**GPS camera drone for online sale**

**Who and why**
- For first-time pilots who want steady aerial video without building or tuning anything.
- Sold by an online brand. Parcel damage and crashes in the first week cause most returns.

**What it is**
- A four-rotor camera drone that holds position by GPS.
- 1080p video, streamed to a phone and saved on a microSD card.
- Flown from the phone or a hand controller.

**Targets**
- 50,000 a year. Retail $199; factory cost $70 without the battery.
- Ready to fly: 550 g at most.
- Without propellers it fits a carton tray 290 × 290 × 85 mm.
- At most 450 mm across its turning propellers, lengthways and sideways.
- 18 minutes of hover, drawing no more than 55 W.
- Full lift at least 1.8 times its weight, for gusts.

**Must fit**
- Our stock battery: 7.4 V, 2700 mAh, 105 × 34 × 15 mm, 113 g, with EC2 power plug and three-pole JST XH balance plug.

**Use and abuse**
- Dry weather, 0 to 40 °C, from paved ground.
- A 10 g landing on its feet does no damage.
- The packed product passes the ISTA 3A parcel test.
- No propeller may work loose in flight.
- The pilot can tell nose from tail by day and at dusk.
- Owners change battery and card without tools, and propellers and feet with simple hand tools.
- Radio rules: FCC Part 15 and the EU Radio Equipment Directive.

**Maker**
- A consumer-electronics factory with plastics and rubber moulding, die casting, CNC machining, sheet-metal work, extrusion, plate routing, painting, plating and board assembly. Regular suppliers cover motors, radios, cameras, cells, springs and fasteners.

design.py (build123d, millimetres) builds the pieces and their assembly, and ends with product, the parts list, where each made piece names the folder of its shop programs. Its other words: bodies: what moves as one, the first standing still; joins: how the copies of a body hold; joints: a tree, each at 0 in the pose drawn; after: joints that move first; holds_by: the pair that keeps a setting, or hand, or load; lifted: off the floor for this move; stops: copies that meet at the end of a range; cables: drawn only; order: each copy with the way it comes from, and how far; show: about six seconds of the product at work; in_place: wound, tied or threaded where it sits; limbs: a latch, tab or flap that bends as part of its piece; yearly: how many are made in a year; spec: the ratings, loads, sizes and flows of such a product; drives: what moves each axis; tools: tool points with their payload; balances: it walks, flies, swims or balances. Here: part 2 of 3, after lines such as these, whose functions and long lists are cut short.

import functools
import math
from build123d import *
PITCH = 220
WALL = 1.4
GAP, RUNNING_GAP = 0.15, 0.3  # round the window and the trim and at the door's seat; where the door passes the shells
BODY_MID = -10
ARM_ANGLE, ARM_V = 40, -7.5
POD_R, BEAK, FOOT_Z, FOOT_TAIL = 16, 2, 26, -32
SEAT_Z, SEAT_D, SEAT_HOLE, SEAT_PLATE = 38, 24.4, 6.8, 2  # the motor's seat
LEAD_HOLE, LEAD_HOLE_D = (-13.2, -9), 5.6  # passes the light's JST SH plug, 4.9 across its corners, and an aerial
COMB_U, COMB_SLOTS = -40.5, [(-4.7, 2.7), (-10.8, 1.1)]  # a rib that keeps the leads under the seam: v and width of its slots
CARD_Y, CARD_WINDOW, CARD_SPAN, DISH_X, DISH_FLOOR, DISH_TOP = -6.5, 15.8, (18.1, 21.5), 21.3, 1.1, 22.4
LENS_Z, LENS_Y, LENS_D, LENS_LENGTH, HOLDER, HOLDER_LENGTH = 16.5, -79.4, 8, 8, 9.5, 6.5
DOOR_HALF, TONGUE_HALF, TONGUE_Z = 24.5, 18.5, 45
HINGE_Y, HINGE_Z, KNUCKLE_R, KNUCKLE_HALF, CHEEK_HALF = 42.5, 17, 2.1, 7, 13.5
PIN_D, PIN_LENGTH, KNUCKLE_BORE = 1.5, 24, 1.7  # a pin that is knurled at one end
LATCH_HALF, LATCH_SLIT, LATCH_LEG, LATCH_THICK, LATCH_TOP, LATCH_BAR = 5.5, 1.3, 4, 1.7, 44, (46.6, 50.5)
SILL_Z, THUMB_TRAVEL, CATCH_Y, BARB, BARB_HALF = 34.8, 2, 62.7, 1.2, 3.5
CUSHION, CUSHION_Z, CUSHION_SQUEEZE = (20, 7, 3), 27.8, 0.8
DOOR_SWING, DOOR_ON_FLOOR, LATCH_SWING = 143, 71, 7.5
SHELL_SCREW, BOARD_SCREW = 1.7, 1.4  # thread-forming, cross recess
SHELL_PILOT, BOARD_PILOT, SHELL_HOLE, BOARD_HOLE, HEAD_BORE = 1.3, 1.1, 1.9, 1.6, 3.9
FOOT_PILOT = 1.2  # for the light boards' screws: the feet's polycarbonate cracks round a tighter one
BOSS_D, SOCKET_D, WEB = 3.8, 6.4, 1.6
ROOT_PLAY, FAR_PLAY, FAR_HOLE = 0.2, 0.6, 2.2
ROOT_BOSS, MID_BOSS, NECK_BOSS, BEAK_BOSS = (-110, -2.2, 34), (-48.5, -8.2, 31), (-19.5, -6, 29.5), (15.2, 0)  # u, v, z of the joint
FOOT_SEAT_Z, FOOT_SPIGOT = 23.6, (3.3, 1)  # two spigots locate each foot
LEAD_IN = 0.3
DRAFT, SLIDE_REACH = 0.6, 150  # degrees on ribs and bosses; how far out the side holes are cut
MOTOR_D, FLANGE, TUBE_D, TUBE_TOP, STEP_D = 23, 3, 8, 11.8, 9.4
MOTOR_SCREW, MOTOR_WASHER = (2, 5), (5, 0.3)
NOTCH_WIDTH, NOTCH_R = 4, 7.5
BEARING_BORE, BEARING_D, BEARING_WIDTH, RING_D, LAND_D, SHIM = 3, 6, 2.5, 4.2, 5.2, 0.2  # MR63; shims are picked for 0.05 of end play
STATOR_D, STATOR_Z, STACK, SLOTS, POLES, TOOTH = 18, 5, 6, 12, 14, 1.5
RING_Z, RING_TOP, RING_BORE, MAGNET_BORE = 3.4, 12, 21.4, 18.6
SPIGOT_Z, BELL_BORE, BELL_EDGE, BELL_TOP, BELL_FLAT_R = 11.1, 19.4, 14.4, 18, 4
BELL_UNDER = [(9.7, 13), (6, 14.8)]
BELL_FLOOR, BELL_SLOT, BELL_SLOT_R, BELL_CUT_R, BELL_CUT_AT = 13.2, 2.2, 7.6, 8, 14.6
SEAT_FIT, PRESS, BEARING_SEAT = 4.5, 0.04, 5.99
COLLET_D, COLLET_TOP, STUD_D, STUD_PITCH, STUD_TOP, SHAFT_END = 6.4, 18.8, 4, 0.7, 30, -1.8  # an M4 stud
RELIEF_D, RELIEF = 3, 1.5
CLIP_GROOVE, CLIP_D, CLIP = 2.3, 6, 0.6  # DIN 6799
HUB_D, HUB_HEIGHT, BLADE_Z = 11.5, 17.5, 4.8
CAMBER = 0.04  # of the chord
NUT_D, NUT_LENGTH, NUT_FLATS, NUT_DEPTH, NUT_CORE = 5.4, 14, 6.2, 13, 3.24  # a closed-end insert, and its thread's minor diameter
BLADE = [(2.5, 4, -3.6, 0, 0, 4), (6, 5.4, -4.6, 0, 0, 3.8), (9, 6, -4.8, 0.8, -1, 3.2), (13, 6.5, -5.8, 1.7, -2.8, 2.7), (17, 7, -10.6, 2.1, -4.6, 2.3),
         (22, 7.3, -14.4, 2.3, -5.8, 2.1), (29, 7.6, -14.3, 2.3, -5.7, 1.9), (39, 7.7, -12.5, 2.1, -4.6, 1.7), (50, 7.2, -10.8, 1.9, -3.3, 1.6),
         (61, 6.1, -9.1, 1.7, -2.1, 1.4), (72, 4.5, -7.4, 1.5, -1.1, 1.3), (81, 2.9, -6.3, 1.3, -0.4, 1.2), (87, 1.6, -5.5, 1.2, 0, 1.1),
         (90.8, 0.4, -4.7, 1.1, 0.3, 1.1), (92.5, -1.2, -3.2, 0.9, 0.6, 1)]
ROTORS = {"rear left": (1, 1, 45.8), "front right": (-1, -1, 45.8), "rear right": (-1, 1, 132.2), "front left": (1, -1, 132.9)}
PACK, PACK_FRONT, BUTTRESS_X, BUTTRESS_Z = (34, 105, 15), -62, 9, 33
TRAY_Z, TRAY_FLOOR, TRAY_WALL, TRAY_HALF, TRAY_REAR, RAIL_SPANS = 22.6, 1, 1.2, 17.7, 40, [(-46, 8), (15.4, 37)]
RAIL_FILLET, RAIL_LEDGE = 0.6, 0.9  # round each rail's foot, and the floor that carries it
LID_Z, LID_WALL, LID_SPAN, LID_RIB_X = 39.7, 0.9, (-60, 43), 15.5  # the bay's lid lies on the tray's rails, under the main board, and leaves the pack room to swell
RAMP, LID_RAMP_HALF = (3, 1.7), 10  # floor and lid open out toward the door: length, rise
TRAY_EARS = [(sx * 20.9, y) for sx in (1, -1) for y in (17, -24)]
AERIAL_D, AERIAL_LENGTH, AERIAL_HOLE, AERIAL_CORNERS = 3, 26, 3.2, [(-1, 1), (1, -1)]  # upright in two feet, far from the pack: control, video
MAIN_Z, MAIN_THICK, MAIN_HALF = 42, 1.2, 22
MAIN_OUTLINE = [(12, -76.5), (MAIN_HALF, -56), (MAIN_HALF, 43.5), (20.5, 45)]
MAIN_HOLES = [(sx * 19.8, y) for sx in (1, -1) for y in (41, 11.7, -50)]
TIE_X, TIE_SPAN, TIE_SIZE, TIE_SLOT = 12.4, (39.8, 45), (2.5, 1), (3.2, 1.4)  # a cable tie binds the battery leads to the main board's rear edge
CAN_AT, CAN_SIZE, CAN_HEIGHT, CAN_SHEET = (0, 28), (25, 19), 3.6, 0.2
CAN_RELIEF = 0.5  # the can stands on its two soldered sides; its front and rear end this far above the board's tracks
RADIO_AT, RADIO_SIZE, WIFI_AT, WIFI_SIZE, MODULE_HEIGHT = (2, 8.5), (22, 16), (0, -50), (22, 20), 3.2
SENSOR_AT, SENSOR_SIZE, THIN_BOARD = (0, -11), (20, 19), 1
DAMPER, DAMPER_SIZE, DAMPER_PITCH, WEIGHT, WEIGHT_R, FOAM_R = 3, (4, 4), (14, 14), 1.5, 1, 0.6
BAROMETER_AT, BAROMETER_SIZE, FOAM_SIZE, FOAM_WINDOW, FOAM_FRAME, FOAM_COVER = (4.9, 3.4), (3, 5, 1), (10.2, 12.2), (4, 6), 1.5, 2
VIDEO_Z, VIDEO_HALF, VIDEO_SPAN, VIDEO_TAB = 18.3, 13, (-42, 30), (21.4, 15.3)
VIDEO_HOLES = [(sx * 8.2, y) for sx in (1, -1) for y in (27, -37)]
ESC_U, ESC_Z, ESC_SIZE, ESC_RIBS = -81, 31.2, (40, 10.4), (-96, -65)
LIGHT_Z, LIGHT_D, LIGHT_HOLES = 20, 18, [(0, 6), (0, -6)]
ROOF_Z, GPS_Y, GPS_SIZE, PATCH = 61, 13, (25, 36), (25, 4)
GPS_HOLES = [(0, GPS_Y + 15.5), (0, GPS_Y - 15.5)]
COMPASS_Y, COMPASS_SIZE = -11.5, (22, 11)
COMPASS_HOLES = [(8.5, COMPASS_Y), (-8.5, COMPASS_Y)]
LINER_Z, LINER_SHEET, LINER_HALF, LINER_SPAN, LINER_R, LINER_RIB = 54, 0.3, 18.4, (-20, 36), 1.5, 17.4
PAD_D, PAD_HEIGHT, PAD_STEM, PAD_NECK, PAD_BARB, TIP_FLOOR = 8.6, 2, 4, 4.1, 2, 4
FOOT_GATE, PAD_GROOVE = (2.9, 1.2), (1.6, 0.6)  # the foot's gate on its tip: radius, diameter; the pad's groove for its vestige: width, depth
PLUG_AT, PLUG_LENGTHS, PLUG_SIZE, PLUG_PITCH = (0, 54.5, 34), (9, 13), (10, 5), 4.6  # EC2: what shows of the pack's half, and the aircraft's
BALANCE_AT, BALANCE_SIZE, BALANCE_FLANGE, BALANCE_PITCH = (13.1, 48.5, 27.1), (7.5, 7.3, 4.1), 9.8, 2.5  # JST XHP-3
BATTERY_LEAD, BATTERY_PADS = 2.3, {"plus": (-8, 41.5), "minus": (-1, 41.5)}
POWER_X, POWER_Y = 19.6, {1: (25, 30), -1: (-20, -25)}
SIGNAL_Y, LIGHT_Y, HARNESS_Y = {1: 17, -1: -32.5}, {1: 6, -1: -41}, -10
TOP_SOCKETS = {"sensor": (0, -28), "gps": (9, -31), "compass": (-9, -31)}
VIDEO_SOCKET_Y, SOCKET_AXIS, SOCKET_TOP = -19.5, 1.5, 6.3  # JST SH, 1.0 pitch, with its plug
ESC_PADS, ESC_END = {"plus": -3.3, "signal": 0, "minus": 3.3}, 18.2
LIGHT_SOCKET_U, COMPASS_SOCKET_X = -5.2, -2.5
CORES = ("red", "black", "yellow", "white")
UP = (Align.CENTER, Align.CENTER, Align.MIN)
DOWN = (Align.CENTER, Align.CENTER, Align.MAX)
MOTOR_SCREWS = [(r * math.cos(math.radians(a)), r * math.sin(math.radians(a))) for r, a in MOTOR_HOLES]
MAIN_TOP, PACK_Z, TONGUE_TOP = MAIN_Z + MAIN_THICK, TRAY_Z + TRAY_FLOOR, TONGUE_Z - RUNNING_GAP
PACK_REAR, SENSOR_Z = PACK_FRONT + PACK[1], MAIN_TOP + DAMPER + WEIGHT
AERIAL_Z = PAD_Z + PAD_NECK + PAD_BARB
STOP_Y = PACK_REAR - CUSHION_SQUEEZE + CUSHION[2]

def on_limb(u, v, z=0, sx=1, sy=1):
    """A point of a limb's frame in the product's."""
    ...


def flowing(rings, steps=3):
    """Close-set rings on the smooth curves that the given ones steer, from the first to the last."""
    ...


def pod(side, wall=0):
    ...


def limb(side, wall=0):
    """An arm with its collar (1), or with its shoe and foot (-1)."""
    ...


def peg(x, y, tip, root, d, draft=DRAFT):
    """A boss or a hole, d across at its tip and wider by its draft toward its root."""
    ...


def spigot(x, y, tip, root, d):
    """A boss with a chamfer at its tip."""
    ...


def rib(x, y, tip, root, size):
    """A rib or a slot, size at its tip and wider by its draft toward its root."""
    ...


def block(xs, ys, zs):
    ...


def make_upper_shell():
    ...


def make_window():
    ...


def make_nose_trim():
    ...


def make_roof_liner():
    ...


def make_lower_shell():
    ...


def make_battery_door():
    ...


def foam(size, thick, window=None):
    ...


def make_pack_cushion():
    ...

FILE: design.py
def foot_room():
    with BuildPart() as room:
        add(pod(-1, WALL))
        add(block((-50, 25), (-22, 22), (-5, TIP_FLOOR)), mode=Mode.SUBTRACT)
        add(block((-50, NECK_BOSS[0] - 1), (-22, 22), (0, 40)), mode=Mode.SUBTRACT)
        add(peg(*NECK_BOSS[:2], FOOT_Z + 1, 10, SOCKET_D), mode=Mode.SUBTRACT)
        add(rib(BEAK_BOSS[0] + 1, 0, FOOT_Z + 1, 10, (SOCKET_D + 2, SOCKET_D)), mode=Mode.SUBTRACT)
        add([peg(u, v, LIGHT_Z, 3, BOSS_D - 0.6) for u, v in LIGHT_HOLES], mode=Mode.SUBTRACT)
        add([peg(u, v, LIGHT_Z - 4, LIGHT_Z + 1, FOOT_PILOT - 0.02) for u, v in LIGHT_HOLES])
    return room.part


def foot_openings():
    holes = [peg(0, 0, TIP_FLOOR + 0.5, -1, PAD_STEM - 0.1), rib(BEAK_BOSS[0] + 4, 0, FOOT_SEAT_Z, 5, (7, HEAD_BORE - 0.2))]
    for u, v in (NECK_BOSS[:2], BEAK_BOSS):
        holes += [peg(u, v, FOOT_SEAT_Z, 5, HEAD_BORE), peg(u, v, FOOT_Z + FOOT_SPIGOT[1] + 0.5, FOOT_SEAT_Z - 1, FAR_HOLE)]
    return holes


def foot_spigots():
    return [spigot(u, v, FOOT_Z + FOOT_SPIGOT[1], FOOT_Z - 0.5, FOOT_SPIGOT[0]) for u, v in (NECK_BOSS[:2], BEAK_BOSS)]


def foot_outside():
    return limb(-1) & block((FOOT_TAIL + GAP, 25), (-22, 22), (-5, FOOT_Z))


@functools.cache
def make_foot_a():
    with BuildPart() as foot:
        add(foot_outside())
        add(foot_room(), mode=Mode.SUBTRACT)
        add(foot_spigots())
        add(foot_openings(), mode=Mode.SUBTRACT)
    return foot.part


def make_foot_b():
    with BuildPart() as foot:
        add(mirror(make_foot_a(), Plane.XZ, mode=Mode.PRIVATE))
    return foot.part


def pad_groove():
    r, (width, depth) = FOOT_GATE[0], PAD_GROOVE
    return turned([(r - width / 2, PAD_HEIGHT), (r - width / 2, PAD_HEIGHT - depth), (r + width / 2 - 0.2, PAD_HEIGHT - depth), (r + width / 2, PAD_HEIGHT)])


def make_foot_pad():
    with BuildPart() as pad:
        Cylinder(PAD_D / 2, PAD_HEIGHT, align=UP)
        fillet(pad.edges().sort_by(Axis.Z)[0], 1.4)
        add(pad_groove(), mode=Mode.SUBTRACT)
        Cylinder(PAD_STEM / 2 + 0.1, PAD_NECK, align=UP)
        with Locations((0, 0, PAD_NECK)):  # a barb that opens inside the foot
            Cone(PAD_STEM / 2 + 0.35, PAD_STEM / 2 - 0.5, PAD_BARB, align=UP)
    return pad.part


def ramp(y, z, thick, half, way):
    """A tongue that runs on from the end of a plate toward the door, down (-1) or up (1)."""
    length, rise = RAMP
    with BuildPart() as tongue:
        with BuildSketch(Plane.YZ):
            Polygon((y, z), (y + length, z + way * rise), (y + length - 0.1, z + way * rise + thick), (y, z + thick), align=None)
        extrude(amount=half, both=True)
    return tongue.part


def rail(span):
    """A side wall of the bay, bevelled where the pack meets its end."""
    rings = []
    for z, m in ((LID_Z - TRAY_Z, 0), (0.5, (LID_Z - TRAY_Z) * math.tan(math.radians(DRAFT)))):
        inner, outer, front, rear = TRAY_HALF + 0.2 - m, TRAY_HALF + TRAY_WALL + m, span[0] - m, span[1] + m
        rings.append(Wire.make_polygon([(x, y, z) for x, y in ((inner, front), (outer, front), (outer, rear), (inner + 0.5, rear), (inner, rear - 2))]))
    return Solid.make_loft(rings, ruled=True)


def make_battery_tray():
    front, outer = PACK_FRONT + 0.5, TRAY_HALF + TRAY_WALL
    with BuildPart() as tray:
        with BuildSketch():
            with Locations((0, (front + TRAY_REAR) / 2)):
                Rectangle(2 * TRAY_HALF - 2, TRAY_REAR - front)
            for span in RAIL_SPANS:
                with Locations((0, sum(span) / 2)):
                    Rectangle(2 * (outer + RAIL_LEDGE), span[1] - span[0] + 2 * RAIL_LEDGE)
            for x, y in TRAY_EARS:
                with Locations((x - math.copysign(2, x), y)):
                    SlotOverall(8.6, 4.6)
            with Locations(TRAY_EARS):
                Circle(BOARD_HOLE / 2, mode=Mode.SUBTRACT)
            with Locations((0, BODY_MID)), GridLocations(15, 29, 2, 3):  # cooling windows over the video board
                RectangleRounded(8, 20, 3, mode=Mode.SUBTRACT)
        extrude(amount=TRAY_FLOOR)
        add(ramp(TRAY_REAR, 0, TRAY_FLOOR, TRAY_HALF - 1, -1))
        add([side for span in RAIL_SPANS for side in (rail(span), rail(span).mirror(Plane.YZ))])
        floor = tray.faces().filter_by(Plane.XY).filter_by_position(Axis.Z, TRAY_FLOOR - 0.01, TRAY_FLOOR + 0.01)[0]
        feet = [wire for wire in floor.inner_wires() if TRAY_HALF < abs(wire.bounding_box().center().X) < outer]
        fillet([edge for wire in feet for edge in wire.edges()], RAIL_FILLET)
    return tray.part


def make_bay_lid():
    """Notched round the main board's posts; the board bears on its ribs and keeps it down."""
    (front, rear), top = LID_SPAN, MAIN_Z - LID_Z
    with BuildPart() as lid:
        with BuildSketch():
            with Locations((0, (front + rear) / 2)):
                RectangleRounded(2 * MAIN_HOLES[0][0], rear - front, 1)
            with Locations(MAIN_HOLES):
                SlotOverall(BOSS_D + 1.2, BOSS_D + 0.2, mode=Mode.SUBTRACT)
            with Locations([(x, y + 2) for x, y in MAIN_HOLES if y > rear - BOSS_D]):
                Rectangle(BOSS_D + 1.2, 4, mode=Mode.SUBTRACT)
        extrude(amount=LID_WALL)
        add(ramp(rear, 0, LID_WALL, LID_RAMP_HALF, 1))
        add([rib(sx * LID_RIB_X, BODY_MID, top, 0.5, (0.9, 92)) for sx in (1, -1)])
        add([rib(0, BODY_MID + dy, top, 0.5, (2 * LID_RIB_X, 0.9)) for dy in (-44, -15, 15, 44)])
    return lid.part


# ================================================================ propellers
def blade_chords():
    return [[Vector(r, lead, BLADE_Z + high), Vector(r, trail, BLADE_Z + low)] for r, lead, trail, high, low, _ in BLADE]


def blade():
    rings = []
    for (lead, trail), (*_, thick) in zip(blade_chords(), BLADE):
        ring = []
        for k in range(16):
            a = math.radians(22.5 * k - 90)
            share, side = (1 + math.cos(a)) / 2, round(math.sin(a), 9)
            camber = 4 * CAMBER * (lead - trail).length * share * (1 - share) if lead.X > HUB_D else 0
            ring.append(trail + (lead - trail) * share + Vector(0, 0, camber + math.copysign(abs(side) ** 0.7, side) * thick / 2 * (0.85 + 0.3 * share)))
        rings.append(ring)
    sections = []
    for ring in flowing(rings):
        ways = ring[1] - ring[-1], ring[9] - ring[7]
        sections.append(Wire([Edge.make_spline(half, [a / 2, b / 2], parameters=list(range(9)), scale=False)
                              for half, (a, b) in ((ring[:9], ways), (ring[8:] + ring[:1], ways[::-1]))]))
    return Solid.make_loft(sections)


@functools.cache
def hub_and_blades():
    r = HUB_D / 2
    with BuildPart() as propeller:
        with BuildSketch(Plane.YZ):
            with BuildLine():
                Polyline((r - 0.2, BLADE_Z + 4), (r, BLADE_Z), (r - 0.5, 0), (0, 0), (0, HUB_HEIGHT))
                Spline((0, HUB_HEIGHT), (r * 0.62, HUB_HEIGHT - 2.4), (r - 0.2, BLADE_Z + 4), tangents=[(1, 0), (0.08, -1)])
            make_face()
        revolve(axis=Axis.Z)
        with PolarLocations(0, 2):
            add(blade())
    return propeller.part


def make_propeller_a():
    """Turns anticlockwise, seen from above."""
    with BuildPart() as propeller:
        add(hub_and_blades())
        add(nut_blank(), mode=Mode.SUBTRACT)
    return propeller.part


def make_propeller_b():
    """Turns clockwise: the mirror image, so that the rotors' torques cancel."""
    with BuildPart() as propeller:
        add(mirror(make_propeller_a(), Plane.XZ, mode=Mode.PRIVATE))
    return propeller.part


def nut_blank():
    with BuildPart() as nut:
        with BuildSketch():
            RegularPolygon(NUT_FLATS / 2, 6, major_radius=False, rotation=30)
        extrude(amount=NUT_LENGTH / 2)
        with Locations((0, 0, NUT_LENGTH / 4)):  # a waist for the melt to grip
            Cylinder(NUT_D, 1.5, mode=Mode.SUBTRACT)
        Cylinder(NUT_D / 2, NUT_LENGTH, align=UP)
    return nut.part


def make_hub_nut(bore=STUD_D):
    with BuildPart() as nut:
        add(nut_blank())
        Cylinder(bore / 2, NUT_DEPTH, align=UP, mode=Mode.SUBTRACT)
    return nut.part


# ================================================================ motors
def turned(profile):
    with BuildPart() as part:
        with BuildSketch(Plane.XZ):
            Polygon(*profile, align=None)
        revolve(axis=Axis.Z)
    return part.part


def make_motor_base():
    r, seat, land = MOTOR_D / 2, BEARING_SEAT / 2, LAND_D / 2
    with BuildPart() as base:
        add(turned([(seat + 0.2, 0), (r - 0.3, 0), (r, 0.3), (r, FLANGE), (STEP_D / 2, FLANGE), (STEP_D / 2, STATOR_Z), (TUBE_D / 2, STATOR_Z),
                    (TUBE_D / 2, TUBE_TOP - 0.3), (TUBE_D / 2 - 0.3, TUBE_TOP), (seat + 0.2, TUBE_TOP), (seat, TUBE_TOP - 0.2), (seat, TUBE_TOP - BEARING_WIDTH),
                    (land, TUBE_TOP - BEARING_WIDTH), (land, BEARING_WIDTH), (seat, BEARING_WIDTH), (seat, 0.2)]))
        with BuildSketch():  # notches for cooling air and the leads
            with PolarLocations(NOTCH_R + 5, 4):
                SlotOverall(10, NOTCH_WIDTH)
            with Locations(MOTOR_SCREWS):
                Circle(1)
        extrude(amount=FLANGE, mode=Mode.SUBTRACT)
    return base.part


def make_motor_bell():
    r, hole = MOTOR_D / 2, SEAT_FIT / 2
    with BuildPart() as bell:
        add(turned([(hole, BELL_TOP), (BELL_FLAT_R, BELL_TOP), (r, BELL_EDGE), (r, RING_TOP), (RING_BORE / 2 - 0.02, RING_TOP), (RING_BORE / 2 - 0.02, SPIGOT_Z + LEAD_IN),
                    (RING_BORE / 2 - 0.02 - LEAD_IN, SPIGOT_Z), (BELL_BORE / 2, SPIGOT_Z), *BELL_UNDER, (hole, BELL_UNDER[-1][1])]))
        with BuildSketch(Plane.XY.offset(BELL_FLOOR)):
            with PolarLocations(BELL_CUT_AT, 3, 60):
                Circle(BELL_CUT_R)
            with PolarLocations(BELL_SLOT_R + 4, 3):
                SlotOverall(8, BELL_SLOT)
        extrude(amount=BELL_TOP, mode=Mode.SUBTRACT)
    return bell.part


def shaft_profile():
    r, top, seat = BEARING_BORE / 2, TUBE_TOP + SHIM, (SEAT_FIT + PRESS) / 2
    groove = -SHIM - CLIP - 0.05
    return [(0, SHAFT_END), (r - 0.3, SHAFT_END), (r, SHAFT_END + 0.3), (r, groove), (CLIP_GROOVE / 2, groove), (CLIP_GROOVE / 2, -SHIM), (r, -SHIM), (r, top),
            (RING_D / 2, top), (RING_D / 2, BELL_UNDER[-1][1] - 0.6), (seat, BELL_UNDER[-1][1]), (seat, BELL_TOP), (COLLET_D / 2, BELL_TOP), (COLLET_D / 2, COLLET_TOP),
            (RELIEF_D / 2, COLLET_TOP), (RELIEF_D / 2, COLLET_TOP + RELIEF), (STUD_D / 2, COLLET_TOP + RELIEF), (STUD_D / 2, STUD_TOP - 0.5), (STUD_D / 2 - 0.5, STUD_TOP), (0, STUD_TOP)]


def make_shaft_a():
    """With a right-hand M4 stud."""
    return turned(shaft_profile())


def make_shaft_b():
    """With a left-hand M4 stud."""
    return turned(shaft_profile())


def make_stator():
    """Twelve teeth on a yoke, each with its coil."""
    with BuildPart() as stator:
        with BuildSketch(Plane.XY.offset(STATOR_Z)):
            Circle(STATOR_D / 2)
            Circle(STATOR_D / 2 - 0.6, mode=Mode.SUBTRACT)
            with PolarLocations(STATOR_D / 2, SLOTS, 180 / SLOTS):
                Rectangle(2, 1.1, mode=Mode.SUBTRACT)
            Circle(5.3)
            with PolarLocations(6.8, SLOTS):
                Rectangle(3.6, TOOTH)
            Circle(TUBE_D / 2 + 0.02, mode=Mode.SUBTRACT)
        extrude(amount=STACK)
        with BuildPart(mode=Mode.PRIVATE) as coil:
            with BuildSketch(Plane.YZ.offset(5.5)):
                with Locations((0, STATOR_Z + STACK / 2)):
                    SlotOverall(STACK + 2.6, 2.7, rotation=90)
            extrude(amount=2.6)
        with PolarLocations(0, SLOTS):
            add(coil.part)
    return stator.part


def make_magnet_ring():
    """A steel flux ring with fourteen magnets."""
    with BuildPart() as ring:
        with BuildSketch(Plane.XY.offset(RING_Z)):
            Circle(MOTOR_D / 2)
            Circle(RING_BORE / 2, mode=Mode.SUBTRACT)
        extrude(amount=RING_TOP - RING_Z)
        with BuildSketch(Plane.XY.offset(STATOR_Z - 0.5)):
            with PolarLocations((RING_BORE + MAGNET_BORE) / 4, POLES):
                Rectangle((RING_BORE - MAGNET_BORE) / 2 + 0.02, 3.4)
        extrude(amount=STACK + 0.5)
    return ring.part


def washer(bore, d, height):
    with BuildPart() as ring:
        Cylinder(d / 2, height, align=UP)
        Hole(bore / 2)
    return ring.part


def make_bearing_inner_ring():
    return washer(BEARING_BORE, RING_D, BEARING_WIDTH)


def make_bearing_outer_ring():
    return washer(RING_D + 0.1, BEARING_D, BEARING_WIDTH)


def make_shim():
    return washer(BEARING_BORE + 0.05, RING_D, SHIM)


def make_e_clip():
    with BuildPart() as clip:
        with BuildSketch():
            Circle(CLIP_D / 2)
            Circle(CLIP_GROOVE / 2, mode=Mode.SUBTRACT)
            Polygon((0, -0.97), (0.6, -0.97), (3, -1.6), (3, 1.6), (0.6, 0.97), (0, 0.97), align=None, mode=Mode.SUBTRACT)
        extrude(amount=CLIP)
    return clip.part


# ================================================================ boards and what stands on them
def board(outline, holes, thick):
    with BuildPart() as plate:
        with BuildSketch():
            Polygon(*outline, align=None)
            if holes:
                with Locations(holes):
                    Circle(BOARD_HOLE / 2, mode=Mode.SUBTRACT)
        extrude(amount=thick, dir=(0, 0, 1))
    return plate.part


def corners(size, y=0):
    return [(sx * size[0] / 2, y + sy * size[1] / 2) for sx, sy in ((1, -1), (1, 1), (-1, 1), (-1, -1))]


TIE_SLOT_AT = (TIE_X, TIE_SPAN[0] - TIE_SIZE[1] / 2)
MAIN_EDGE = MAIN_OUTLINE + [(-x, y) for x, y in MAIN_OUTLINE[::-1]]
VIDEO_EDGE = [(VIDEO_HALF, VIDEO_SPAN[0]), (VIDEO_HALF, CARD_Y - VIDEO_TAB[1] / 2), (VIDEO_TAB[0], CARD_Y - VIDEO_TAB[1] / 2), (VIDEO_TAB[0], CARD_Y + VIDEO_TAB[1] / 2),
              (VIDEO_HALF, CARD_Y + VIDEO_TAB[1] / 2), (VIDEO_HALF, VIDEO_SPAN[1]), (-VIDEO_HALF, VIDEO_SPAN[1]), (-VIDEO_HALF, VIDEO_SPAN[0])]


def make_main_board():
    with BuildPart() as plate:
        add(board(MAIN_EDGE, MAIN_HOLES, MAIN_THICK))
        with BuildSketch(), Locations(TIE_SLOT_AT):
            SlotOverall(*TIE_SLOT)
        extrude(amount=MAIN_THICK, mode=Mode.SUBTRACT)
    return plate.part


def make_cable_tie():
    """Drawn tight round the board's edge and both battery leads, its tail cut off."""
    (width, t), (front, rear), high = TIE_SIZE, TIE_SPAN, MAIN_THICK + BATTERY_LEAD
    with BuildPart() as tie:
        with BuildSketch(Plane.YZ), Locations(((front + rear) / 2, high / 2)):
            RectangleRounded(rear - front + 2 * t, high + 2 * t, t)
            Rectangle(rear - front, high, mode=Mode.SUBTRACT)
        extrude(amount=width / 2, both=True)
        with Locations((0, front + 1, high + t / 2)):
            Box(width + 2, 4, 3, align=UP)
    return tie.part


def make_video_board():
    return board(VIDEO_EDGE, VIDEO_HOLES, THIN_BOARD)


def make_speed_controller():
    return board(corners(ESC_SIZE), [], THIN_BOARD)


def make_sensor_board():
    return board(corners(SENSOR_SIZE), [], THIN_BOARD)


def make_compass_board():
    return board(corners(COMPASS_SIZE), [(x, 0) for x, _ in COMPASS_HOLES], THIN_BOARD)


def make_light_board():
    with BuildPart() as plate:
        Cylinder(LIGHT_D / 2, THIN_BOARD, align=UP)
        with Locations(LIGHT_HOLES):
            Hole(BOARD_HOLE / 2)
        Hole(AERIAL_HOLE / 2)
    return plate.part


def make_shield_can():
    """A lid with four sides folded down; the corners stay open."""
    t, (a, b) = CAN_SHEET, CAN_SIZE
    with BuildPart() as can:
        for plane, span, width in ((Plane.XZ, a, b), (Plane.YZ, b, a)):
            with BuildSketch(plane):
                with Locations((0, CAN_HEIGHT - 10)):
                    RectangleRounded(span, 20, 2 * t)
                    RectangleRounded(span - 2 * t, 20 - 2 * t, t, mode=Mode.SUBTRACT)
            extrude(amount=width / 2 - 4 * t, both=True)
        split(bisect_by=Plane.XY)
        Box(a - 4 * t, b, CAN_RELIEF, align=UP, mode=Mode.SUBTRACT)
    return can.part


def module(size):
    """A radio on its own small board, under a can, with a coaxial socket in one corner."""
    with BuildPart() as unit:
        Box(*size, 0.8, align=UP)
        Box(size[0] - 2, size[1] - 1, MODULE_HEIGHT, align=UP)
        with Locations((size[0] / 2 - 2.5, -size[1] / 2 + 2.5, 0.8)):
            Box(5, 5, MODULE_HEIGHT, align=UP, mode=Mode.SUBTRACT)
            Cylinder(1, 1.6, align=UP)
    return unit.part


def make_radio_module():
    return module(RADIO_SIZE)


def make_wifi_module():
    return module(WIFI_SIZE)


def make_gps_module():
    with BuildPart() as gps:
        Box(*GPS_SIZE, THIN_BOARD, align=DOWN)
        with Locations([(x, y - GPS_Y) for x, y in GPS_HOLES]):
            Hole(BOARD_HOLE / 2)
        with BuildSketch():
            RectangleRounded(PATCH[0], PATCH[0], 3)
        extrude(amount=PATCH[1])
        Box(18, 18, THIN_BOARD + 2.5, align=DOWN)
        with Locations((5.5, 2.25 - GPS_SIZE[1] / 2)):
            Box(6, 4.5, THIN_BOARD + 3, align=DOWN)
    return gps.part


def make_camera():
    with BuildPart() as camera:
        with BuildSketch(Plane.XZ):
            Circle(LENS_D / 2)
        extrude(amount=-LENS_LENGTH)
        with BuildSketch(Plane.XZ.offset(-LENS_LENGTH)):
            Rectangle(HOLDER, HOLDER)
        extrude(amount=-HOLDER_LENGTH)
        with BuildSketch(Plane.XZ):
            Circle(LENS_D / 2 - 1)
        extrude(amount=-0.8, taper=45, mode=Mode.SUBTRACT)
        with Locations((0, 3.3, 0)):
            Sphere(3)
    return camera.part


def make_aerial():
    with BuildPart() as aerial:
        Cylinder(AERIAL_D / 2, AERIAL_LENGTH, align=UP)
        fillet(aerial.edges().filter_by(GeomType.CIRCLE), 0.8)
    return aerial.part


def make_sensor_damper():
    return foam(DAMPER_SIZE, DAMPER)


def make_sensor_weight():
    with BuildPart() as plate:
        with BuildSketch():
            RectangleRounded(*SENSOR_SIZE, WEIGHT_R)
        extrude(amount=WEIGHT)
    return plate.part


def make_barometer():
    with BuildPart() as sensor:
        Box(*BAROMETER_SIZE, align=UP)
    return sensor.part


def make_barometer_frame():
    """Foam tape round the sensor, higher than its lid."""
    return foam(FOAM_SIZE, FOAM_FRAME, FOAM_WINDOW)


def make_barometer_cover():
    """Open-cell foam on the frame: it keeps light and draught off the sensor, and touches none of its ports."""
    return foam(FOAM_SIZE, FOAM_COVER)


def make_battery():
    with BuildPart() as pack:
        Box(*PACK, align=(Align.CENTER, Align.MIN, Align.MIN))
        fillet(pack.edges(), 1.5)
    return pack.part


def make_plug():
    """The pack's plug in the aircraft's socket."""
    with BuildPart() as plug:
        with BuildSketch(Plane.YZ.offset(-sum(PLUG_LENGTHS) / 2)):
            SlotOverall(PLUG_SIZE[0] - 1, PLUG_SIZE[1] - 0.6)
        extrude(amount=PLUG_LENGTHS[0])
        with BuildSketch(Plane.YZ.offset(sum(PLUG_LENGTHS) / 2)):
            SlotOverall(*PLUG_SIZE)
        extrude(amount=-PLUG_LENGTHS[1])
    return plug.part


def make_balance_plug():
    length, width, thick = BALANCE_SIZE
    with BuildPart() as plug:
        Box(length, thick, width)
        with Locations((length / 2 - 0.4, 0, 0)):
            Box(0.8, thick, BALANCE_FLANGE)
        with Locations([(0, thick / 2, z) for z in (-BALANCE_PITCH, BALANCE_PITCH)]):
            Box(length - 2, 1.2, 0.8)
    return plug.part


# ================================================================ standard parts
def pan_screw(d, length, head, height, point):
    with BuildPart() as screw:
        add(turned([(0, -length), (d / 2 - point * 0.5, -length), (d / 2, point - length), (d / 2, 0), (head / 2, 0), (head / 2, height * 0.55), (head * 0.34, height), (0, height)]))
        with BuildSketch(Plane.XY.offset(height)):
            Rectangle(head * 0.55, head * 0.14)
            Rectangle(head * 0.14, head * 0.55)
        extrude(amount=-height * 0.6, mode=Mode.SUBTRACT)
    return screw.part


def tapping_screw(d, length):
    return pan_screw(d, length, 1.9 * d, 0.83 * d, 0.8 * d)


def make_shell_screw():
    return tapping_screw(SHELL_SCREW, 6)


def make_foot_screw():
    return tapping_screw(SHELL_SCREW, 10)


def make_board_screw():
    return tapping_screw(BOARD_SCREW, 4)


def make_motor_screw():
    """The washer spreads the clamp on the plastic seat: 200 N at 0.08 N m, 13 MPa."""
    d, length, (washer_d, thick) = *MOTOR_SCREW, MOTOR_WASHER
    with BuildPart() as screw:
        add(pan_screw(d, length, 4, 1.6, 0.25).moved(Pos(0, 0, thick)))
        Cylinder(washer_d / 2, thick, align=UP)
    return screw.part


def make_hinge_pin():
    with BuildPart() as pin:
        Cylinder(PIN_D / 2, PIN_LENGTH, align=UP)
        chamfer(pin.edges().filter_by(GeomType.CIRCLE), LEAD_IN)
        with Locations((0, 0, PIN_LENGTH - 4.5)), PolarLocations(PIN_D / 2, 10):
            Box(0.16, 0.16, 4, rotation=(0, 0, 45), align=UP, mode=Mode.SUBTRACT)
    return pin.part

# ================================================================ places
CORNERS = [(sx, sy) for sx, sy, _ in ROTORS.values()]
FLIP = Rot(180, 0, 0)


def at_limb(sx, sy, u=0, v=0, z=0):
    """A place on the limb at that corner, with x along the arm."""
    return Location(on_limb(u, v, z, sx, sy), (0, 0, math.degrees(math.atan2(sy * math.sin(math.radians(ARM_ANGLE)), sx * math.cos(math.radians(ARM_ANGLE))))))


def at_seat(sx, sy, z=0):
    """A place on a motor's axis, turned so that the base's holes meet the seat's."""
    return at_limb(sx, sy, z=SEAT_Z + z) * Rot(0, 0, 0 if sx == sy else 90)


def at_rotor(sx, sy, blades, z=0):
    return Location((sx * PITCH / 2, sy * PITCH / 2, SEAT_Z + z), (0, 0, blades))


def copies(name, *numbers):
    return [f"{name}-{n}" for n in numbers]


def handed(name, k):
    """Rotors 1 and 2 take the A pieces, 3 and 4 the B pieces."""
    return f"{name} {'AB'[k > 2]}-{(k - 1) % 2 + 1}"


def put(names, way, travel, **more):
    return {"put": [names] if isinstance(names, str) else names, "from": list(way), "travel": travel, **more}


# ================================================================ wiring
# Rails: 7.4 V from the pack through the EC2 plug to the main board's planes: 7 A in hover, 24 A at full throttle.
# From there through a 15 A fuse and a 1 milliohm shunt to each controller by a red and a black lead, and through a 2 A fuse to the converters under the can:
# 5 V for the video board and the lights, and from it 3.3 V for the processor, both radios, the sensor board, GPS and compass.
# The processor reads the four shunts and takes the throttles back: 12 A to an arm, and to all four 27 A (the pack's limit) for seconds and 20 A (the plug's)
# for longer, at which each rotor still lifts twice its share. It cuts a rotor that has stalled.
# Each motor: three phase leads (22 AWG) from its controller, whose throttle comes by a plugged lead from a timer of the processor.
# Each light board's lead is plugged at both ends; the sensor board, GPS, compass and the video board have a plugged lead; the camera has a flat cable.
# Each radio has a plugged coaxial lead along an arm to its aerial in that foot.
# There are no brakes, encoders or switch: the plug is the disconnect. Like other flight packs this one has no cut-out that could drop the
# aircraft; the processor measures it and lands on low voltage or a lost link, and it is charged outside through its balance plug.
def ways_through(p):
    """The first and the last step give the ways in which a cable leaves and arrives."""
    steps = [b - a for a, b in zip(p, p[1:])]
    return [w.normalized() for w in (steps[0], *(a * b.dot(b) + b * a.dot(a) for a, b in zip(steps, steps[1:])), steps[-1])]


def lead(d, colour, points, sx=1, sy=1):
    """A cable through points, mirrored by the signs."""
    p = [Vector(sx * x, sy * y, z) for x, y, z in points]
    rounded = lambda v, places: [round(x, places) for x in v]
    return {"d": d, "finish": colour + " rubber", "through": [["airframe", rounded(q, 2), rounded(w, 3)] for q, w in zip(p, ways_through(p))]}


def harness(d, colours, across, points):
    """Cores that run side by side."""
    shifts = [Vector(across) * (k - (len(colours) - 1) / 2) for k in range(len(colours))]
    return [lead(d, colour, [Vector(p) + shift for p in points]) for colour, shift in zip(colours, shifts)]


def ribbon(d, colours, points, sx, sy):
    """Three cores side by side; a point's fourth number rolls them out of the level."""
    p = [Vector(q[:3]) for q in points]
    level = [(Vector(0, 0, 1).cross(w).normalized(), w) for w in ways_through(p)]
    across = [h * math.cos(math.radians(q[3])) + w.cross(h) * math.sin(math.radians(q[3])) for (h, w), q in zip(level, points)]
    return [lead(d, colour, [q + a * (1.05 * d * k) for q, a in zip(p, across)], sx, sy) for k, colour in zip((-1, 0, 1), colours)]


def limb_leads(sx, sy):
    """Drawn at the rear left, and mirrored to that corner. Past the controller they lie under the seam, beside the bosses."""
    arm_way = lambda *points: [(*on_limb(*p[:3]), *p[3:]) for p in points]
    top, inner, outer, mouth = ESC_Z + THIN_BOARD, ESC_U - ESC_END, ESC_U + ESC_END, MAIN_TOP + SOCKET_AXIS
    if sy > 0:
        power = [[(23.3, 26.4, 45), (30.1, 28.7, 43.3), (31.4, 29.3, 41.8), (32.2, 29.9, 40.6)],
                 [(22.5, 30.5, 45.3), (25.6, 31.3, 46.2), (31.1, 34, 43.9), (34.1, 37.7, 39.1)]]
        throttle = [(23.9, 18.4, 42.3), (26.9, 23.3, 37.6), (28.1, 29.3, 37), (29.2, 34.5, 39.2)]
        light = [(23.7, 7.8, 43.8, 5), (25.4, 11.3, 41.1, 5), (26.5, 18.5, 35.3, 0), (30.3, 25.6, 33, 35), (37.9, 33.5, 33.8, 80)]
    else:
        power = [[(23.7, 22, 45.7), (28.8, 25.7, 44.9), (31.6, 27.9, 41.6), (32.2, 28.4, 40.8)],
                 [(22.5, 26.3, 45.3), (25.4, 28.2, 46.1), (30.8, 33.7, 43.6), (33.6, 37.9, 39.1)]]
        throttle = [(23.1, 31.8, 42.7), (26, 31.6, 39.1), (29, 33.5, 37.8), (29.7, 34.1, 37.7)]
        light = [(25.7, 41.2, 44, 0), (31.6, 40.2, 42.1, -15), (34.8, 38.2, 40, 5), (38.5, 36.2, 37.1, 40), (44.5, 38.3, 34.9, 80)]
    out = []
    for (pole, colour), y, way in zip((("plus", "red"), ("minus", "black"))[::sx * sy], POWER_Y[sy], power):
        out.append(lead(1.5, colour, [(POWER_X, sy * y, MAIN_TOP), *way, *arm_way((inner, ARM_V + ESC_PADS[pole] * sx * sy, top))], sx, sy))
    out.append(lead(1, "white", [(MAIN_HALF, sy * SIGNAL_Y[sy], mouth), *throttle, *arm_way((inner, ARM_V, top))], sx, sy))
    # The light's lead lies in a loop, on which the foot can be lowered and unplugged.
    way = arm_way((-85.1, -12.5, 33.7, 120), (-64.4, -11.8, 34, 100), (-47.7, -11.8, 31.4, 90), (COMB_U, COMB_SLOTS[1][0], 30.6, 90), (-30.5, -11.2, 30.8, 60), (-19.5, -11.3, 30.2, 20),
                  (-14, -10.2, 27.2, -5), (-9, -10.5, 24, -20), (0.9, -9.2, 22.8, -5), (6.6, -3.2, 25, 15), (5.9, 4.5, 29.8, 0), (-0.7, 4.5, 33.8, -5), (-4.4, 1, 29.8, -30),
                  (LIGHT_SOCKET_U, 0, LIGHT_Z + THIN_BOARD + SOCKET_TOP, -60))
    out += ribbon(0.6, ("blue", "white", "red")[::sx * sy], [(MAIN_HALF, sy * LIGHT_Y[sy], mouth, 0), *light, *way], sx, sy)
    # The phase leads close up from a row into a triangle: u, v, z, pitch.
    # They pass low through the base's notch, where the stator's glue beds them clear of the turning ring
    way = [(outer, ARM_V, top, 3.3), (-58.2, -5.6, 34.9, 2.4), (-50.1, -3.6, 32.2, 0.9), (-49.2, -3.5, 32, 0.8), (COMB_U, COMB_SLOTS[0][0], 30, 0.7), (-30, -4, 31.3, 0.7),
           (-23.2, -2.1, 32.1, 1), (-19.9, -1.8, 32.8, 1.5), (-13.6, 0, 38.1, 1.3), (-10.5, 0, 39.8, 1.33), (-8.1, 0, SEAT_Z + 3.6, 1.33)]
    for k, colour in ((-1, "red"), (0, "yellow"), (1, "black")):
        out.append(lead(1.3, colour, arm_way(*((u, v + k * pitch, z + (abs(k) - 0.6) * math.sqrt(max(0, 1.75 - pitch**2))) for u, v, z, pitch in way)), sx, sy))
    if (sx, sy) in AERIAL_CORNERS:
        (x, y), size = (RADIO_AT, RADIO_SIZE) if sy > 0 else (WIFI_AT, WIFI_SIZE)
        plug = sx * x + size[0] / 2 - 2.5, sy * y + size[1] / 2 - 2.5, MAIN_TOP + 2.4
        hull = ([(13.1, 13.6, 48), (21, 12.6, 46.6), (24.2, 13.3, 41.5), (24.5, 17.9, 35), (27.4, 28.7, 31.8), (35.4, 34.9, 31.5)] if sy > 0 else
                [(14.5, 55.8, 46), (21.6, 51.9, 44.2), (24.5, 48.8, 40.5), (29.5, 47.4, 34.9), (32.7, 35.1, 33.6), (39.9, 34.6, 32.7)])
        way = arm_way((-100.9, -12.8, 32.7), (-92.7, -13.4, 32.8), (-81.6, -13.2, 32.6), (-64.4, -12.8, 33.3), (-58.7, -12.7, 32.3), (-49.2, -12.1, 30.2), (COMB_U, COMB_SLOTS[1][0], 29),
                      (-28.2, -11, 28.4), (-20.5, -10.2, 28.7), (-16.2, -9, 28.1), (LEAD_HOLE[0], LEAD_HOLE[1] + 1.2, FOOT_Z + 0.7), (-9.5, -6.2, 24.5), (-4.6, -5.5, 25.9),
                      (-1.8, -7.6, 30.5), (-0.6, -5.5, 34.6), (-0.1, -1.7, 34.4), (0, -0.2, 32.5), (0, 0, AERIAL_Z + AERIAL_LENGTH))
        out.append(lead(0.8, "black", [plug, *hull, *way], sx, sy))
    return out


def battery_leads():
    """The pack's leads are 50 mm long and the aircraft's 25 beyond their tie, so that the mated plug can be drawn out of the doorway and parted there."""
    (x, y, z), end, half = PLUG_AT, sum(PLUG_LENGTHS) / 2, PLUG_PITCH / 2
    tied = lambda k: (TIE_X, sum(TIE_SPAN) / 2 + k * BATTERY_LEAD / 2, MAIN_TOP + BATTERY_LEAD / 2)
    balance_x, balance_y, balance_z = BALANCE_AT
    return [
        lead(BATTERY_LEAD, "black", [(13, PACK_REAR, 35), (7.7, 44.3, 35.2), (-4.6, 45.3, 35.8), (-9.8, 44.3, 32.5), (-16.1, 45, 28.8), (-19.3, 47.9, 29.2), (-18.8, 52.4, 32.1),
                                     (-14.6, 53.5, 33.9), (x - end, y - half, z)]),
        lead(BATTERY_LEAD, "red", [(13, PACK_REAR, 37.4), (8.4, 44.2, 38.3), (-4.5, 44.7, 38.5), (-12.3, 44.1, 38.6), (-16.7, 46.2, 38.4), (-18.9, 50.5, 37.3), (-16.9, 55.2, 35.4),
                                   (-11.8, 56.8, 34.1), (x - end, y + half, z)]),
        lead(BATTERY_LEAD, "red", [(*BATTERY_PADS["plus"], MAIN_TOP), (-6.6, 42, 44.2), (-1.7, 43.4, 45.8), (4.5, 44, 45.3), (9.7, 43.5, 44.4), tied(1), (16.3, 45.3, 44.3), (18.8, 49.8, 42.5),
                                   (17.7, 53.8, 38.2), (14.6, 55.8, 35.1), (11.9, 56.6, 34.2), (x + end, y + half, z)]),
        lead(BATTERY_LEAD, "black", [(*BATTERY_PADS["minus"], MAIN_TOP), (0.5, 41.5, 44), (4.7, 41.4, 45), (8.9, 41.3, 44.5), tied(-1), (18, 43.9, 44.9), (20, 46, 43.9),
                                     (21.3, 49, 38), (17.9, 50.2, 33.8), (12.1, 51.9, 33.6), (x + end, y - half, z)]),
        *(lead(0.8, colour, [(-6 - 2 * k, PACK_REAR, 32.4), *((a, b + k * pitch, c) for a, b, c, pitch in ((-1.4, 46.4, 32.4, 1.6), (5.5, 47.3, 34.8, 0.9), (11, 47.7, 33.5, 1.4))),
                             (balance_x, balance_y + k * BALANCE_PITCH, balance_z + BALANCE_SIZE[0] / 2)]) for k, colour in ((-1, "red"), (0, "white"), (1, "black"))),
    ]


def hull_leads():
    plugged = MAIN_TOP + SOCKET_TOP
    # The roof's leads lie in a loop, so that it can be lifted and unplugged; the sensor's is slack, so that it carries no shake past the pads.
    loop = lambda x, y: [(x * 0.8, y - 7.5, 56.4), (x * 0.85, y - 15, 53.6), (x * 0.9, y - 17, 50.2), (x * 0.95, y - 13, 47.9), (x, y - 8, 50), (x, y - 3.6, 53),
                         (x, y - 0.1, plugged + 0.8), (x, y, plugged)]
    video_z = VIDEO_Z + THIN_BOARD
    return [
        *harness(0.6, CORES, (1, 0, 0), [(0, SENSOR_AT[1] - SENSOR_SIZE[1] / 2 - 1.2, SENSOR_Z + THIN_BOARD + SOCKET_AXIS), (0, -22.1, 52.3), (0, -22.4, 53.9), (0, -24, 59.1), (0, -29.4, 62.8),
                                         (0, -33.5, 57.5), (0, -29.5, 50.8), (*TOP_SOCKETS["sensor"], plugged)]),
        *harness(0.6, CORES, (1, 0, 0), [(5.5, GPS_Y - GPS_SIZE[1] / 2, ROOF_Z - 2.5), (5.5, -14, 57.6), (6.2, -26, 57.4), *loop(*TOP_SOCKETS["gps"])]),
        *harness(0.6, CORES, (1, 0, 0), [(COMPASS_SOCKET_X, COMPASS_Y - COMPASS_SIZE[1] / 2, ROOF_Z + SOCKET_AXIS), (-4, -22, 61.8), (-5.8, -31, 58.8), *loop(*TOP_SOCKETS["compass"])]),
        *harness(0.6, CORES + ("green", "blue"), (0, 1, 0), [(-VIDEO_HALF, VIDEO_SOCKET_Y, video_z + SOCKET_AXIS), (-18.2, -18.1, 21.7), (-23, -16.4, 24.9),
                                                             (-26, -13.8, 32.9), (-24.7, -11.7, 39.7), (-23.2, -10.7, 42.7), (-MAIN_HALF, HARNESS_Y, MAIN_TOP + SOCKET_AXIS)]),
        lead(0.3, "orange", [(0, LENS_Y + LENS_LENGTH + HOLDER_LENGTH, LENS_Z), (0, -60, 17), (0, -49, 19.4), (0, VIDEO_SPAN[0], video_z + 0.6)]),
    ]


# ================================================================ the product
SHELL, AMBER, GOLD = "#2b2b2d plastic", "#b98a2a clear plastic", "#c9ab5c anodised aluminium"
MOTOR = "frameless brushless outrunner motor 1806, N42SH magnets, 1650 rpm/V, 7.4 V 45 W"
BEARING = "ball bearing MR63ZZ 3x6x2.5"
ABOVE, BELOW = (0, 0, 1), (0, 0, -1)
NUMBERS = range(1, 5)


def made(folder, material, finish, **more):
    return {"folder": folder, "material": material, "finish": finish, **more}


def stud():
    # Shaft B's stud and its insert are left-hand, so that each propeller's drag tightens it; the lists carry no hand
    return [{"male": True, "d": STUD_D, "pitch": STUD_PITCH, "from": [0, 0, COLLET_TOP + RELIEF], "to": [0, 0, STUD_TOP]}]


def hub_nut(hand):
    return {"bought": f"closed-end brass moulding insert M4x14, {hand} hand", "material": "brass C360", "finish": "brass", "grams": 1.9,
            "threads": [{"male": False, "d": STUD_D, "pitch": STUD_PITCH, "from": [0, 0, 0], "to": [0, 0, NUT_DEPTH - 0.5]}]}


def rotor_pieces(k):
    return [f"Motor bell-{k}", f"Magnet ring-{k}", handed("Shaft", k), handed("Propeller", k), handed("Hub nut", k), f"E-clip-{k}",
            *copies("Bearing inner ring", k, k + 4), *copies("Shim", k, k + 4)]


def motor_joins(k):
    # A dab of adhesive holds each controller on its ribs
    return [[f"Stator-{k}", f"Motor base-{k}", "glue"], [f"Magnet ring-{k}", f"Motor bell-{k}", "glue"], [handed("Shaft", k), f"Motor bell-{k}", "press"],
            [handed("Propeller", k), handed("Hub nut", k), "overmould"], *([f"Bearing outer ring-{n}", f"Motor base-{k}", "press"] for n in (k, k + 4)),
            *([f"Bearing inner ring-{n}", handed("Shaft", k), "press"] for n in (k, k + 4)),
            [f"Foot pad-{k}", handed("Foot", k), "press"], [f"Speed controller-{k}", "Lower shell-1", "glue"]]


def groups(k):
    """What is built aside for one limb: the rotor, the motor, the foot and the propeller."""
    opening = at_limb(*CORNERS[k - 1]).x_axis.direction
    aerial = [put(f"Aerial-{n}", ABOVE, 20) for n, corner in enumerate(AERIAL_CORNERS, 1) if corner == CORNERS[k - 1]]
    return [
        # The glued rotor is balanced with putty inside its ring
        {"group": f"rotor {k}", "steps": [{"put": [f"Motor bell-{k}"]}, put(handed("Shaft", k), ABOVE, 22), put(f"Magnet ring-{k}", BELOW, 16)]},
        # A sleeve through the empty lower seat backs the upper inner ring as the shaft goes in. The lower bearing follows,
        # under a punch that bears on both its rings, with the flange in a collet and the shaft's collar on the anvil.
        {"group": f"motor {k}", "steps": [
            {"put": [f"Motor base-{k}"]}, put([f"Bearing outer ring-{k + 4}", f"Bearing inner ring-{k + 4}"], ABOVE, 5), put(f"Stator-{k}", ABOVE, 12),
            put(f"Shim-{k + 4}", ABOVE, 4), put(f"@rotor {k}", ABOVE, 18), put([f"Bearing outer ring-{k}", f"Bearing inner ring-{k}"], BELOW, 6),
            put(f"Shim-{k}", BELOW, 4), put(f"E-clip-{k}", [round(-c, 3) for c in opening], 8)]},
        {"group": f"foot {k}", "steps": [{"put": [handed("Foot", k)]}, put(f"Foot pad-{k}", BELOW, 6), put(f"Light board-{k}", ABOVE, 10),
                                         put(copies("Board screw", 2 * k - 1, 2 * k), ABOVE, 12), *aerial]},
        {"group": f"propeller {k}", "steps": [{"put": [handed("Hub nut", k)]}, put(handed("Propeller", k), ABOVE, 12)]},
    ]


product = {
    "name": "GPS camera quadcopter",
    "yearly": 50000,
    "pieces": {
        "Lower shell": made("lower_shell", "ABS", SHELL),
        "Upper shell": made("upper_shell", "ABS", SHELL),
        "Battery door": made("battery_door", "ABS", SHELL),
        "Battery tray": made("battery_tray", "ABS", SHELL),
        "Bay lid": made("bay_lid", "ABS", SHELL),
        "Pack cushion": made("pack_cushion", "foam", "black foam"),
        "Window": made("window", "PC", AMBER),
        "Nose trim": made("nose_trim", "PC", AMBER),
        "Roof liner": made("roof_liner", "PET", "black plastic"),
        "Foot A": made("foot_a", "PC", AMBER),
        "Foot B": made("foot_b", "PC", AMBER),
        "Foot pad": made("foot_pad", "rubber", "black rubber"),
        "Propeller A": made("propeller_a", "PA6-GF30", SHELL),
        "Propeller B": made("propeller_b", "PA6-GF30", SHELL),
        "Motor base": made("motor_base", "aluminium 6061-T6", GOLD, threads=[
            {"male": False, "d": 2, "pitch": 0.4, "from": [x, y, 0], "to": [x, y, FLANGE]} for x, y in MOTOR_SCREWS]),
        "Motor bell": made("motor_bell", "aluminium 6061-T6", GOLD),
        "Shaft A": made("shaft_a", "stainless steel 420", "stainless steel", threads=stud()),
        "Shaft B": made("shaft_b", "stainless steel 420", "stainless steel", threads=stud()),
        "Main board": made("main_board", "FR4", "green plastic"),
        "Speed controller": made("speed_controller", "FR4", "red plastic"),
        "Video board": made("video_board", "FR4", "green plastic"),
        "Sensor board": made("sensor_board", "FR4", "green plastic"),
        "Compass board": made("compass_board", "FR4", "green plastic"),
        "Light board": made("light_board", "FR4", "white plastic"),
        "Shield can": made("shield_can", "steel DC01", "tin"),
        "Sensor damper": made("sensor_damper", "foam", "black foam"),
        "Sensor weight": made("sensor_weight", "brass C260", "brass"),
        "Barometer frame": made("barometer_frame", "foam", "black foam"),
        "Barometer cover": made("barometer_cover", "foam", "black foam"),
        "Barometer": {"bought": "barometric pressure sensor MS5611, 3.3 V", "finish": "steel", "grams": 0.05},
        "Stator": {"bought": MOTOR, "material": "electrical steel M270-35A", "finish": "copper", "grams": 8},
        "Magnet ring": {"bought": MOTOR, "material": "mild steel S235", "finish": "blackened steel", "grams": 6.8},
        "Bearing outer ring": {"bought": BEARING, "material": "bearing steel 100Cr6", "finish": "steel", "grams": 0.2},
        "Bearing inner ring": {"bought": BEARING, "material": "bearing steel 100Cr6", "finish": "steel", "grams": 0.1},
        "Shim": {"bought": "shim washer 3x4.2x0.2", "material": "brass C260", "finish": "brass", "grams": 0.01},
        "E-clip": {"bought": "DIN6799 2.3"},
        "Hub nut A": hub_nut("right"),
        "Hub nut B": hub_nut("left"),
        "Camera": {"bought": "camera module 1920x1080 with M7 lens and flat cable, 3.3 V", "finish": "black plastic", "grams": 3},
        "GPS module": {"bought": "GPS receiver module with 25 mm ceramic patch, 3.3 V", "finish": "#c8b090 plastic", "grams": 14},
        "Radio module": {"bought": "2.4 GHz radio module, 3.3 V", "finish": "tin", "grams": 3},
        "Wifi module": {"bought": "Wi-Fi module 802.11n, 3.3 V", "finish": "tin", "grams": 4},
        "Aerial": {"bought": "quarter-wave whip antenna 2.4 GHz on coaxial lead", "finish": "black plastic", "grams": 1.5},
        "Battery": {"bought": "lithium polymer battery pack 2S 7.4 V 2700 mAh 10C with balance lead", "finish": "#3a3a3a plastic", "grams": 113},
        "Plug": {"bought": "EC2 plug and socket, two poles, 20 A, 30 A in bursts", "finish": "blue plastic", "grams": 2.4},
        "Balance plug": {"bought": "JST XHP-3 plug, three poles", "finish": "white plastic", "grams": 0.3},
        "Cable tie": {"bought": "nylon cable tie 2.5x100", "material": "PA6", "finish": "black plastic", "grams": 0.1},
        "Hinge pin": {"bought": f"knurled hinge pin {PIN_D}x{PIN_LENGTH}", "material": "stainless steel 303", "finish": "stainless steel", "grams": 0.33},
        "Shell screw": {"bought": "TAPPING 1.7x6"},
        "Foot screw": {"bought": "TAPPING 1.7x10"},
        "Board screw": {"bought": "TAPPING 1.4x4"},
        # A dry nylon patch locks it; liquid thread lock would craze the ABS.
        "Motor screw": {"bought": "pan head screw M2x5 with captive washer and nylon patch", "material": "mild steel S235", "finish": "zinc steel", "grams": 0.26,
                        "threads": [{"male": True, "d": MOTOR_SCREW[0], "pitch": 0.4, "from": [0, 0, 0], "to": [0, 0, -MOTOR_SCREW[1]]}]},
    },
    "bodies": {"airframe": ["Lower shell-1"], **{name + " rotor": rotor_pieces(k) for k, name in enumerate(ROTORS, 1)}, "door": ["Battery door-1", "Pack cushion-1"]},
    "joins": [
        *(join for k in NUMBERS for join in motor_joins(k)),
        *([name, "Upper shell-1", "glue"] for name in ("Window-1", "Nose trim-1", "Roof liner-1")),
        *([name, "Main board-1", "solder"] for name in ("Shield can-1", "Radio module-1", "Wifi module-1")),
        *([damper, name, "glue"] for damper in copies("Sensor damper", *NUMBERS) for name in ("Main board-1", "Sensor weight-1")),
        ["Sensor board-1", "Sensor weight-1", "glue"],  # by an insulating film of tape
        ["Barometer-1", "Sensor board-1", "solder"], ["Barometer frame-1", "Sensor board-1", "glue"], ["Barometer cover-1", "Barometer frame-1", "glue"],
        *([f"Aerial-{n}", f"Light board-{CORNERS.index(corner) + 1}", "glue"] for n, corner in enumerate(AERIAL_CORNERS, 1)),
        ["Camera-1", "Lower shell-1", "glue"], ["Cable tie-1", "Main board-1", "tie"], ["Pack cushion-1", "Battery door-1", "glue"], ["Hinge pin-1", "Lower shell-1", "press"],
    ],
    "joints": [
        *({"name": name, "type": "hinge", "on": "airframe", "moves": name + " rotor", "at": [sx * PITCH / 2, sy * PITCH / 2, SEAT_Z + TUBE_TOP / 2], "axis": [0, 0, sx * sy]}
          for name, (sx, sy, _) in ROTORS.items()),
        {"name": "door", "type": "hinge", "on": "airframe", "moves": "door", "at": [0, HINGE_Y, HINGE_Z], "axis": [-1, 0, 0], "range": [0, DOOR_SWING],
         "after": {"latch": LATCH_SWING}, "lifted": True, "holds_by": ["latch", "Upper shell-1"]},
    ],
    "stops": [{"joint": "door", "at": at, "between": ["Battery door-1", "Lower shell-1"]} for at in (0, DOOR_SWING)],
    "limbs": [{"name": "latch", "of": "Battery door-1", "at": [0, LATCH_BAR[1], LATCH_TOP - LATCH_THICK / 2], "axis": [-1, 0, 0], "range": [0, LATCH_SWING],
               "box": [[-LATCH_HALF - 0.5, LATCH_BAR[1], SILL_Z + 1], [LATCH_HALF + 0.5, 68, TONGUE_Z + BARB + 1]]}],
    # 5.8 mN m/A, less 0.3 A of idling: 6 A without a pause, and 12 A at most, to which the main board holds each arm; 12,200 rpm unloaded at 7.4 V.
    # The four share the pack's 27 A, so the peak is one rotor's at a time.
    # The propeller asks 13 mN m at 5,400 rpm in hover, and 30 mN m at full throttle, where it lifts 260 g.
    "drives": [{"joint": name, "by": [f"Stator-{k}", f"Magnet ring-{k}"], "rated": 0.033, "peak": 0.068, "speed": 73200, "brake": False} for k, name in enumerate(ROTORS, 1)],
    "tools": [{"on": "Camera-1", "at": [0, LENS_Y, LENS_Z], "payload_kg": 0}],
    "balances": True,
    "cables": [*(cable for corner in CORNERS for cable in limb_leads(*corner)), *battery_leads(), *hull_leads()],
    "order": [
        *(group for k in NUMBERS for group in groups(k)),
        {"group": "roof", "steps": [{"put": ["Upper shell-1"]}, put(["Window-1", "Nose trim-1"], ABOVE, 20), put(["GPS module-1", "Compass board-1"], BELOW, 40),
                                    put(copies("Board screw", 9, 10, 11, 12), BELOW, 35), put("Roof liner-1", BELOW, 30)]},
        {"group": "sensor", "steps": [{"put": ["Sensor board-1"]}, put("Barometer-1", ABOVE, 5), put("Barometer frame-1", ABOVE, 5), put("Barometer cover-1", ABOVE, 5),
                                      put("Sensor weight-1", BELOW, 5), put(copies("Sensor damper", *NUMBERS), BELOW, 5)]},
        # A fixture on the board's screw holes sets the sensor square.
        {"group": "flight controller", "steps": [{"put": ["Main board-1"]}, put(["Shield can-1", "Radio module-1", "Wifi module-1", "@sensor"], ABOVE, 8),
                                                 {"put": ["Cable tie-1"], "in_place": "tied"}]},
        {"group": "battery door", "steps": [{"put": ["Battery door-1"]}, put("Pack cushion-1", (0, -1, 0), 15)]},
        {"put": ["Lower shell-1"]},
        {"put": ["Camera-1"], "path": [[0, 3.6, 0], [0, 0, 35]]},
        {"put": ["Video board-1"], "path": [[-1.6, 0, 0], [0, 0, 30]]}, put(copies("Board screw", *range(23, 27)), ABOVE, 30),
        put("Battery tray-1", ABOVE, 25), put(copies("Board screw", *range(13, 17)), ABOVE, 25), put("Bay lid-1", ABOVE, 10),
        # Motors, controllers and main board are soldered into one set and run on the bench; the set goes in, and comes out, as a whole.
        put([*(f"@motor {k}" for k in NUMBERS), *copies("Speed controller", *NUMBERS), "@flight controller"], ABOVE, 15),
        put(copies("Motor screw", *range(1, 17)), BELOW, 18), put(copies("Board screw", *range(17, 23)), ABOVE, 10),
        # The light leads and the aerials' are plugged to the main board and pressed into the combs; their far ends hang out of the lead holes.
        put("@roof", ABOVE, 45), put(copies("Shell screw", *range(1, 9)), BELOW, 25),
        # Each foot is plugged to its lead, and takes its aerial, before it is offered up.
        *(put(f"@foot {k}", BELOW, 10) for k in NUMBERS), put(copies("Foot screw", *range(1, 9)), BELOW, 25),
        put("Battery-1", (0, 1, 0), 130), put("Plug-1", (0, 1, 0), 20), put("Balance plug-1", (0, 1, 0), 25),
        {"put": ["@battery door"], "path": [[0, 0, -1.2], [0, 35, 0]]}, put("Hinge pin-1", (1, 0, 0), 30),
        # The wrench that is packed with the spare propellers holds a bell by its slots
        *(put(f"@propeller {k}", ABOVE, 16) for k in NUMBERS),
    ],
    "show": [
        {"move": {"latch": LATCH_SWING}, "seconds": 0.3}, {"move": {"door": DOOR_ON_FLOOR}, "seconds": 0.7}, {"move": {"door": 0}, "seconds": 0.6}, {"move": {"latch": 0}, "seconds": 0.2},
        {"light": True, "seconds": 0.4}, {"move": {name: 2160 for name in ROTORS}, "seconds": 4, "steady": True},
    ],
    "spec": {"grams": 467, "volts": 7.4, "watts": 55, "run_hours": 0.3, "size": [None, None, 74],
             "loads": [{"on": "Battery-1", "newtons": 11, "way": list(BELOW)}, {"on": "Main board-1", "newtons": 6, "way": list(BELOW)}]},  # a landing at 10 g
}

if __name__ == "__main__":
    base, bell, stator, magnets = make_motor_base(), make_motor_bell(), make_stator(), make_magnet_ring()
    outer, inner, shim, clip, nut = make_bearing_outer_ring(), make_bearing_inner_ring(), make_shim(), make_e_clip(), make_hub_nut()
    controller, light, pad, aerial = make_speed_controller(), make_light_board(), make_foot_pad(), make_aerial()
    damper = make_sensor_damper()
    shell_screw, foot_screw, board_screw, motor_screw = make_shell_screw(), make_foot_screw(), make_board_screw(), make_motor_screw()
    rotors = list(ROTORS.values())
    barometer = Pos(*SENSOR_AT, SENSOR_Z) * Pos(*BAROMETER_AT, THIN_BOARD)
    bearing_heights = (0, TUBE_TOP - BEARING_WIDTH)
    board_screws = [*(at_limb(*c, u, v, LIGHT_Z + THIN_BOARD) for c in CORNERS for u, v in LIGHT_HOLES),
                    *(Pos(x, y, ROOF_Z - THIN_BOARD) * FLIP for x, y in GPS_HOLES + COMPASS_HOLES),
                    *(Pos(x, y, PACK_Z) for x, y in TRAY_EARS), *(Pos(x, y, MAIN_TOP) for x, y in MAIN_HOLES),
                    *(Pos(x, y, VIDEO_Z + THIN_BOARD) for x, y in VIDEO_HOLES)]
    assembly = Compound(children=[
        Location() * make_lower_shell(),  # Lower shell-1
        Location() * make_upper_shell(),  # Upper shell-1
        Location() * make_battery_door(),  # Battery door-1
        Location((0, STOP_Y, CUSHION_Z), (90, 0, 0)) * make_pack_cushion(),  # Pack cushion-1
        Location((-PIN_LENGTH / 2, HINGE_Y, HINGE_Z), (0, 90, 0)) * make_hinge_pin(),  # Hinge pin-1
        Location() * make_window(),  # Window-1
        Location() * make_nose_trim(),  # Nose trim-1
        Location((0, 0, LINER_Z - LINER_SHEET)) * make_roof_liner(),  # Roof liner-1
        Location((0, GPS_Y, ROOF_Z)) * make_gps_module(),  # GPS module-1
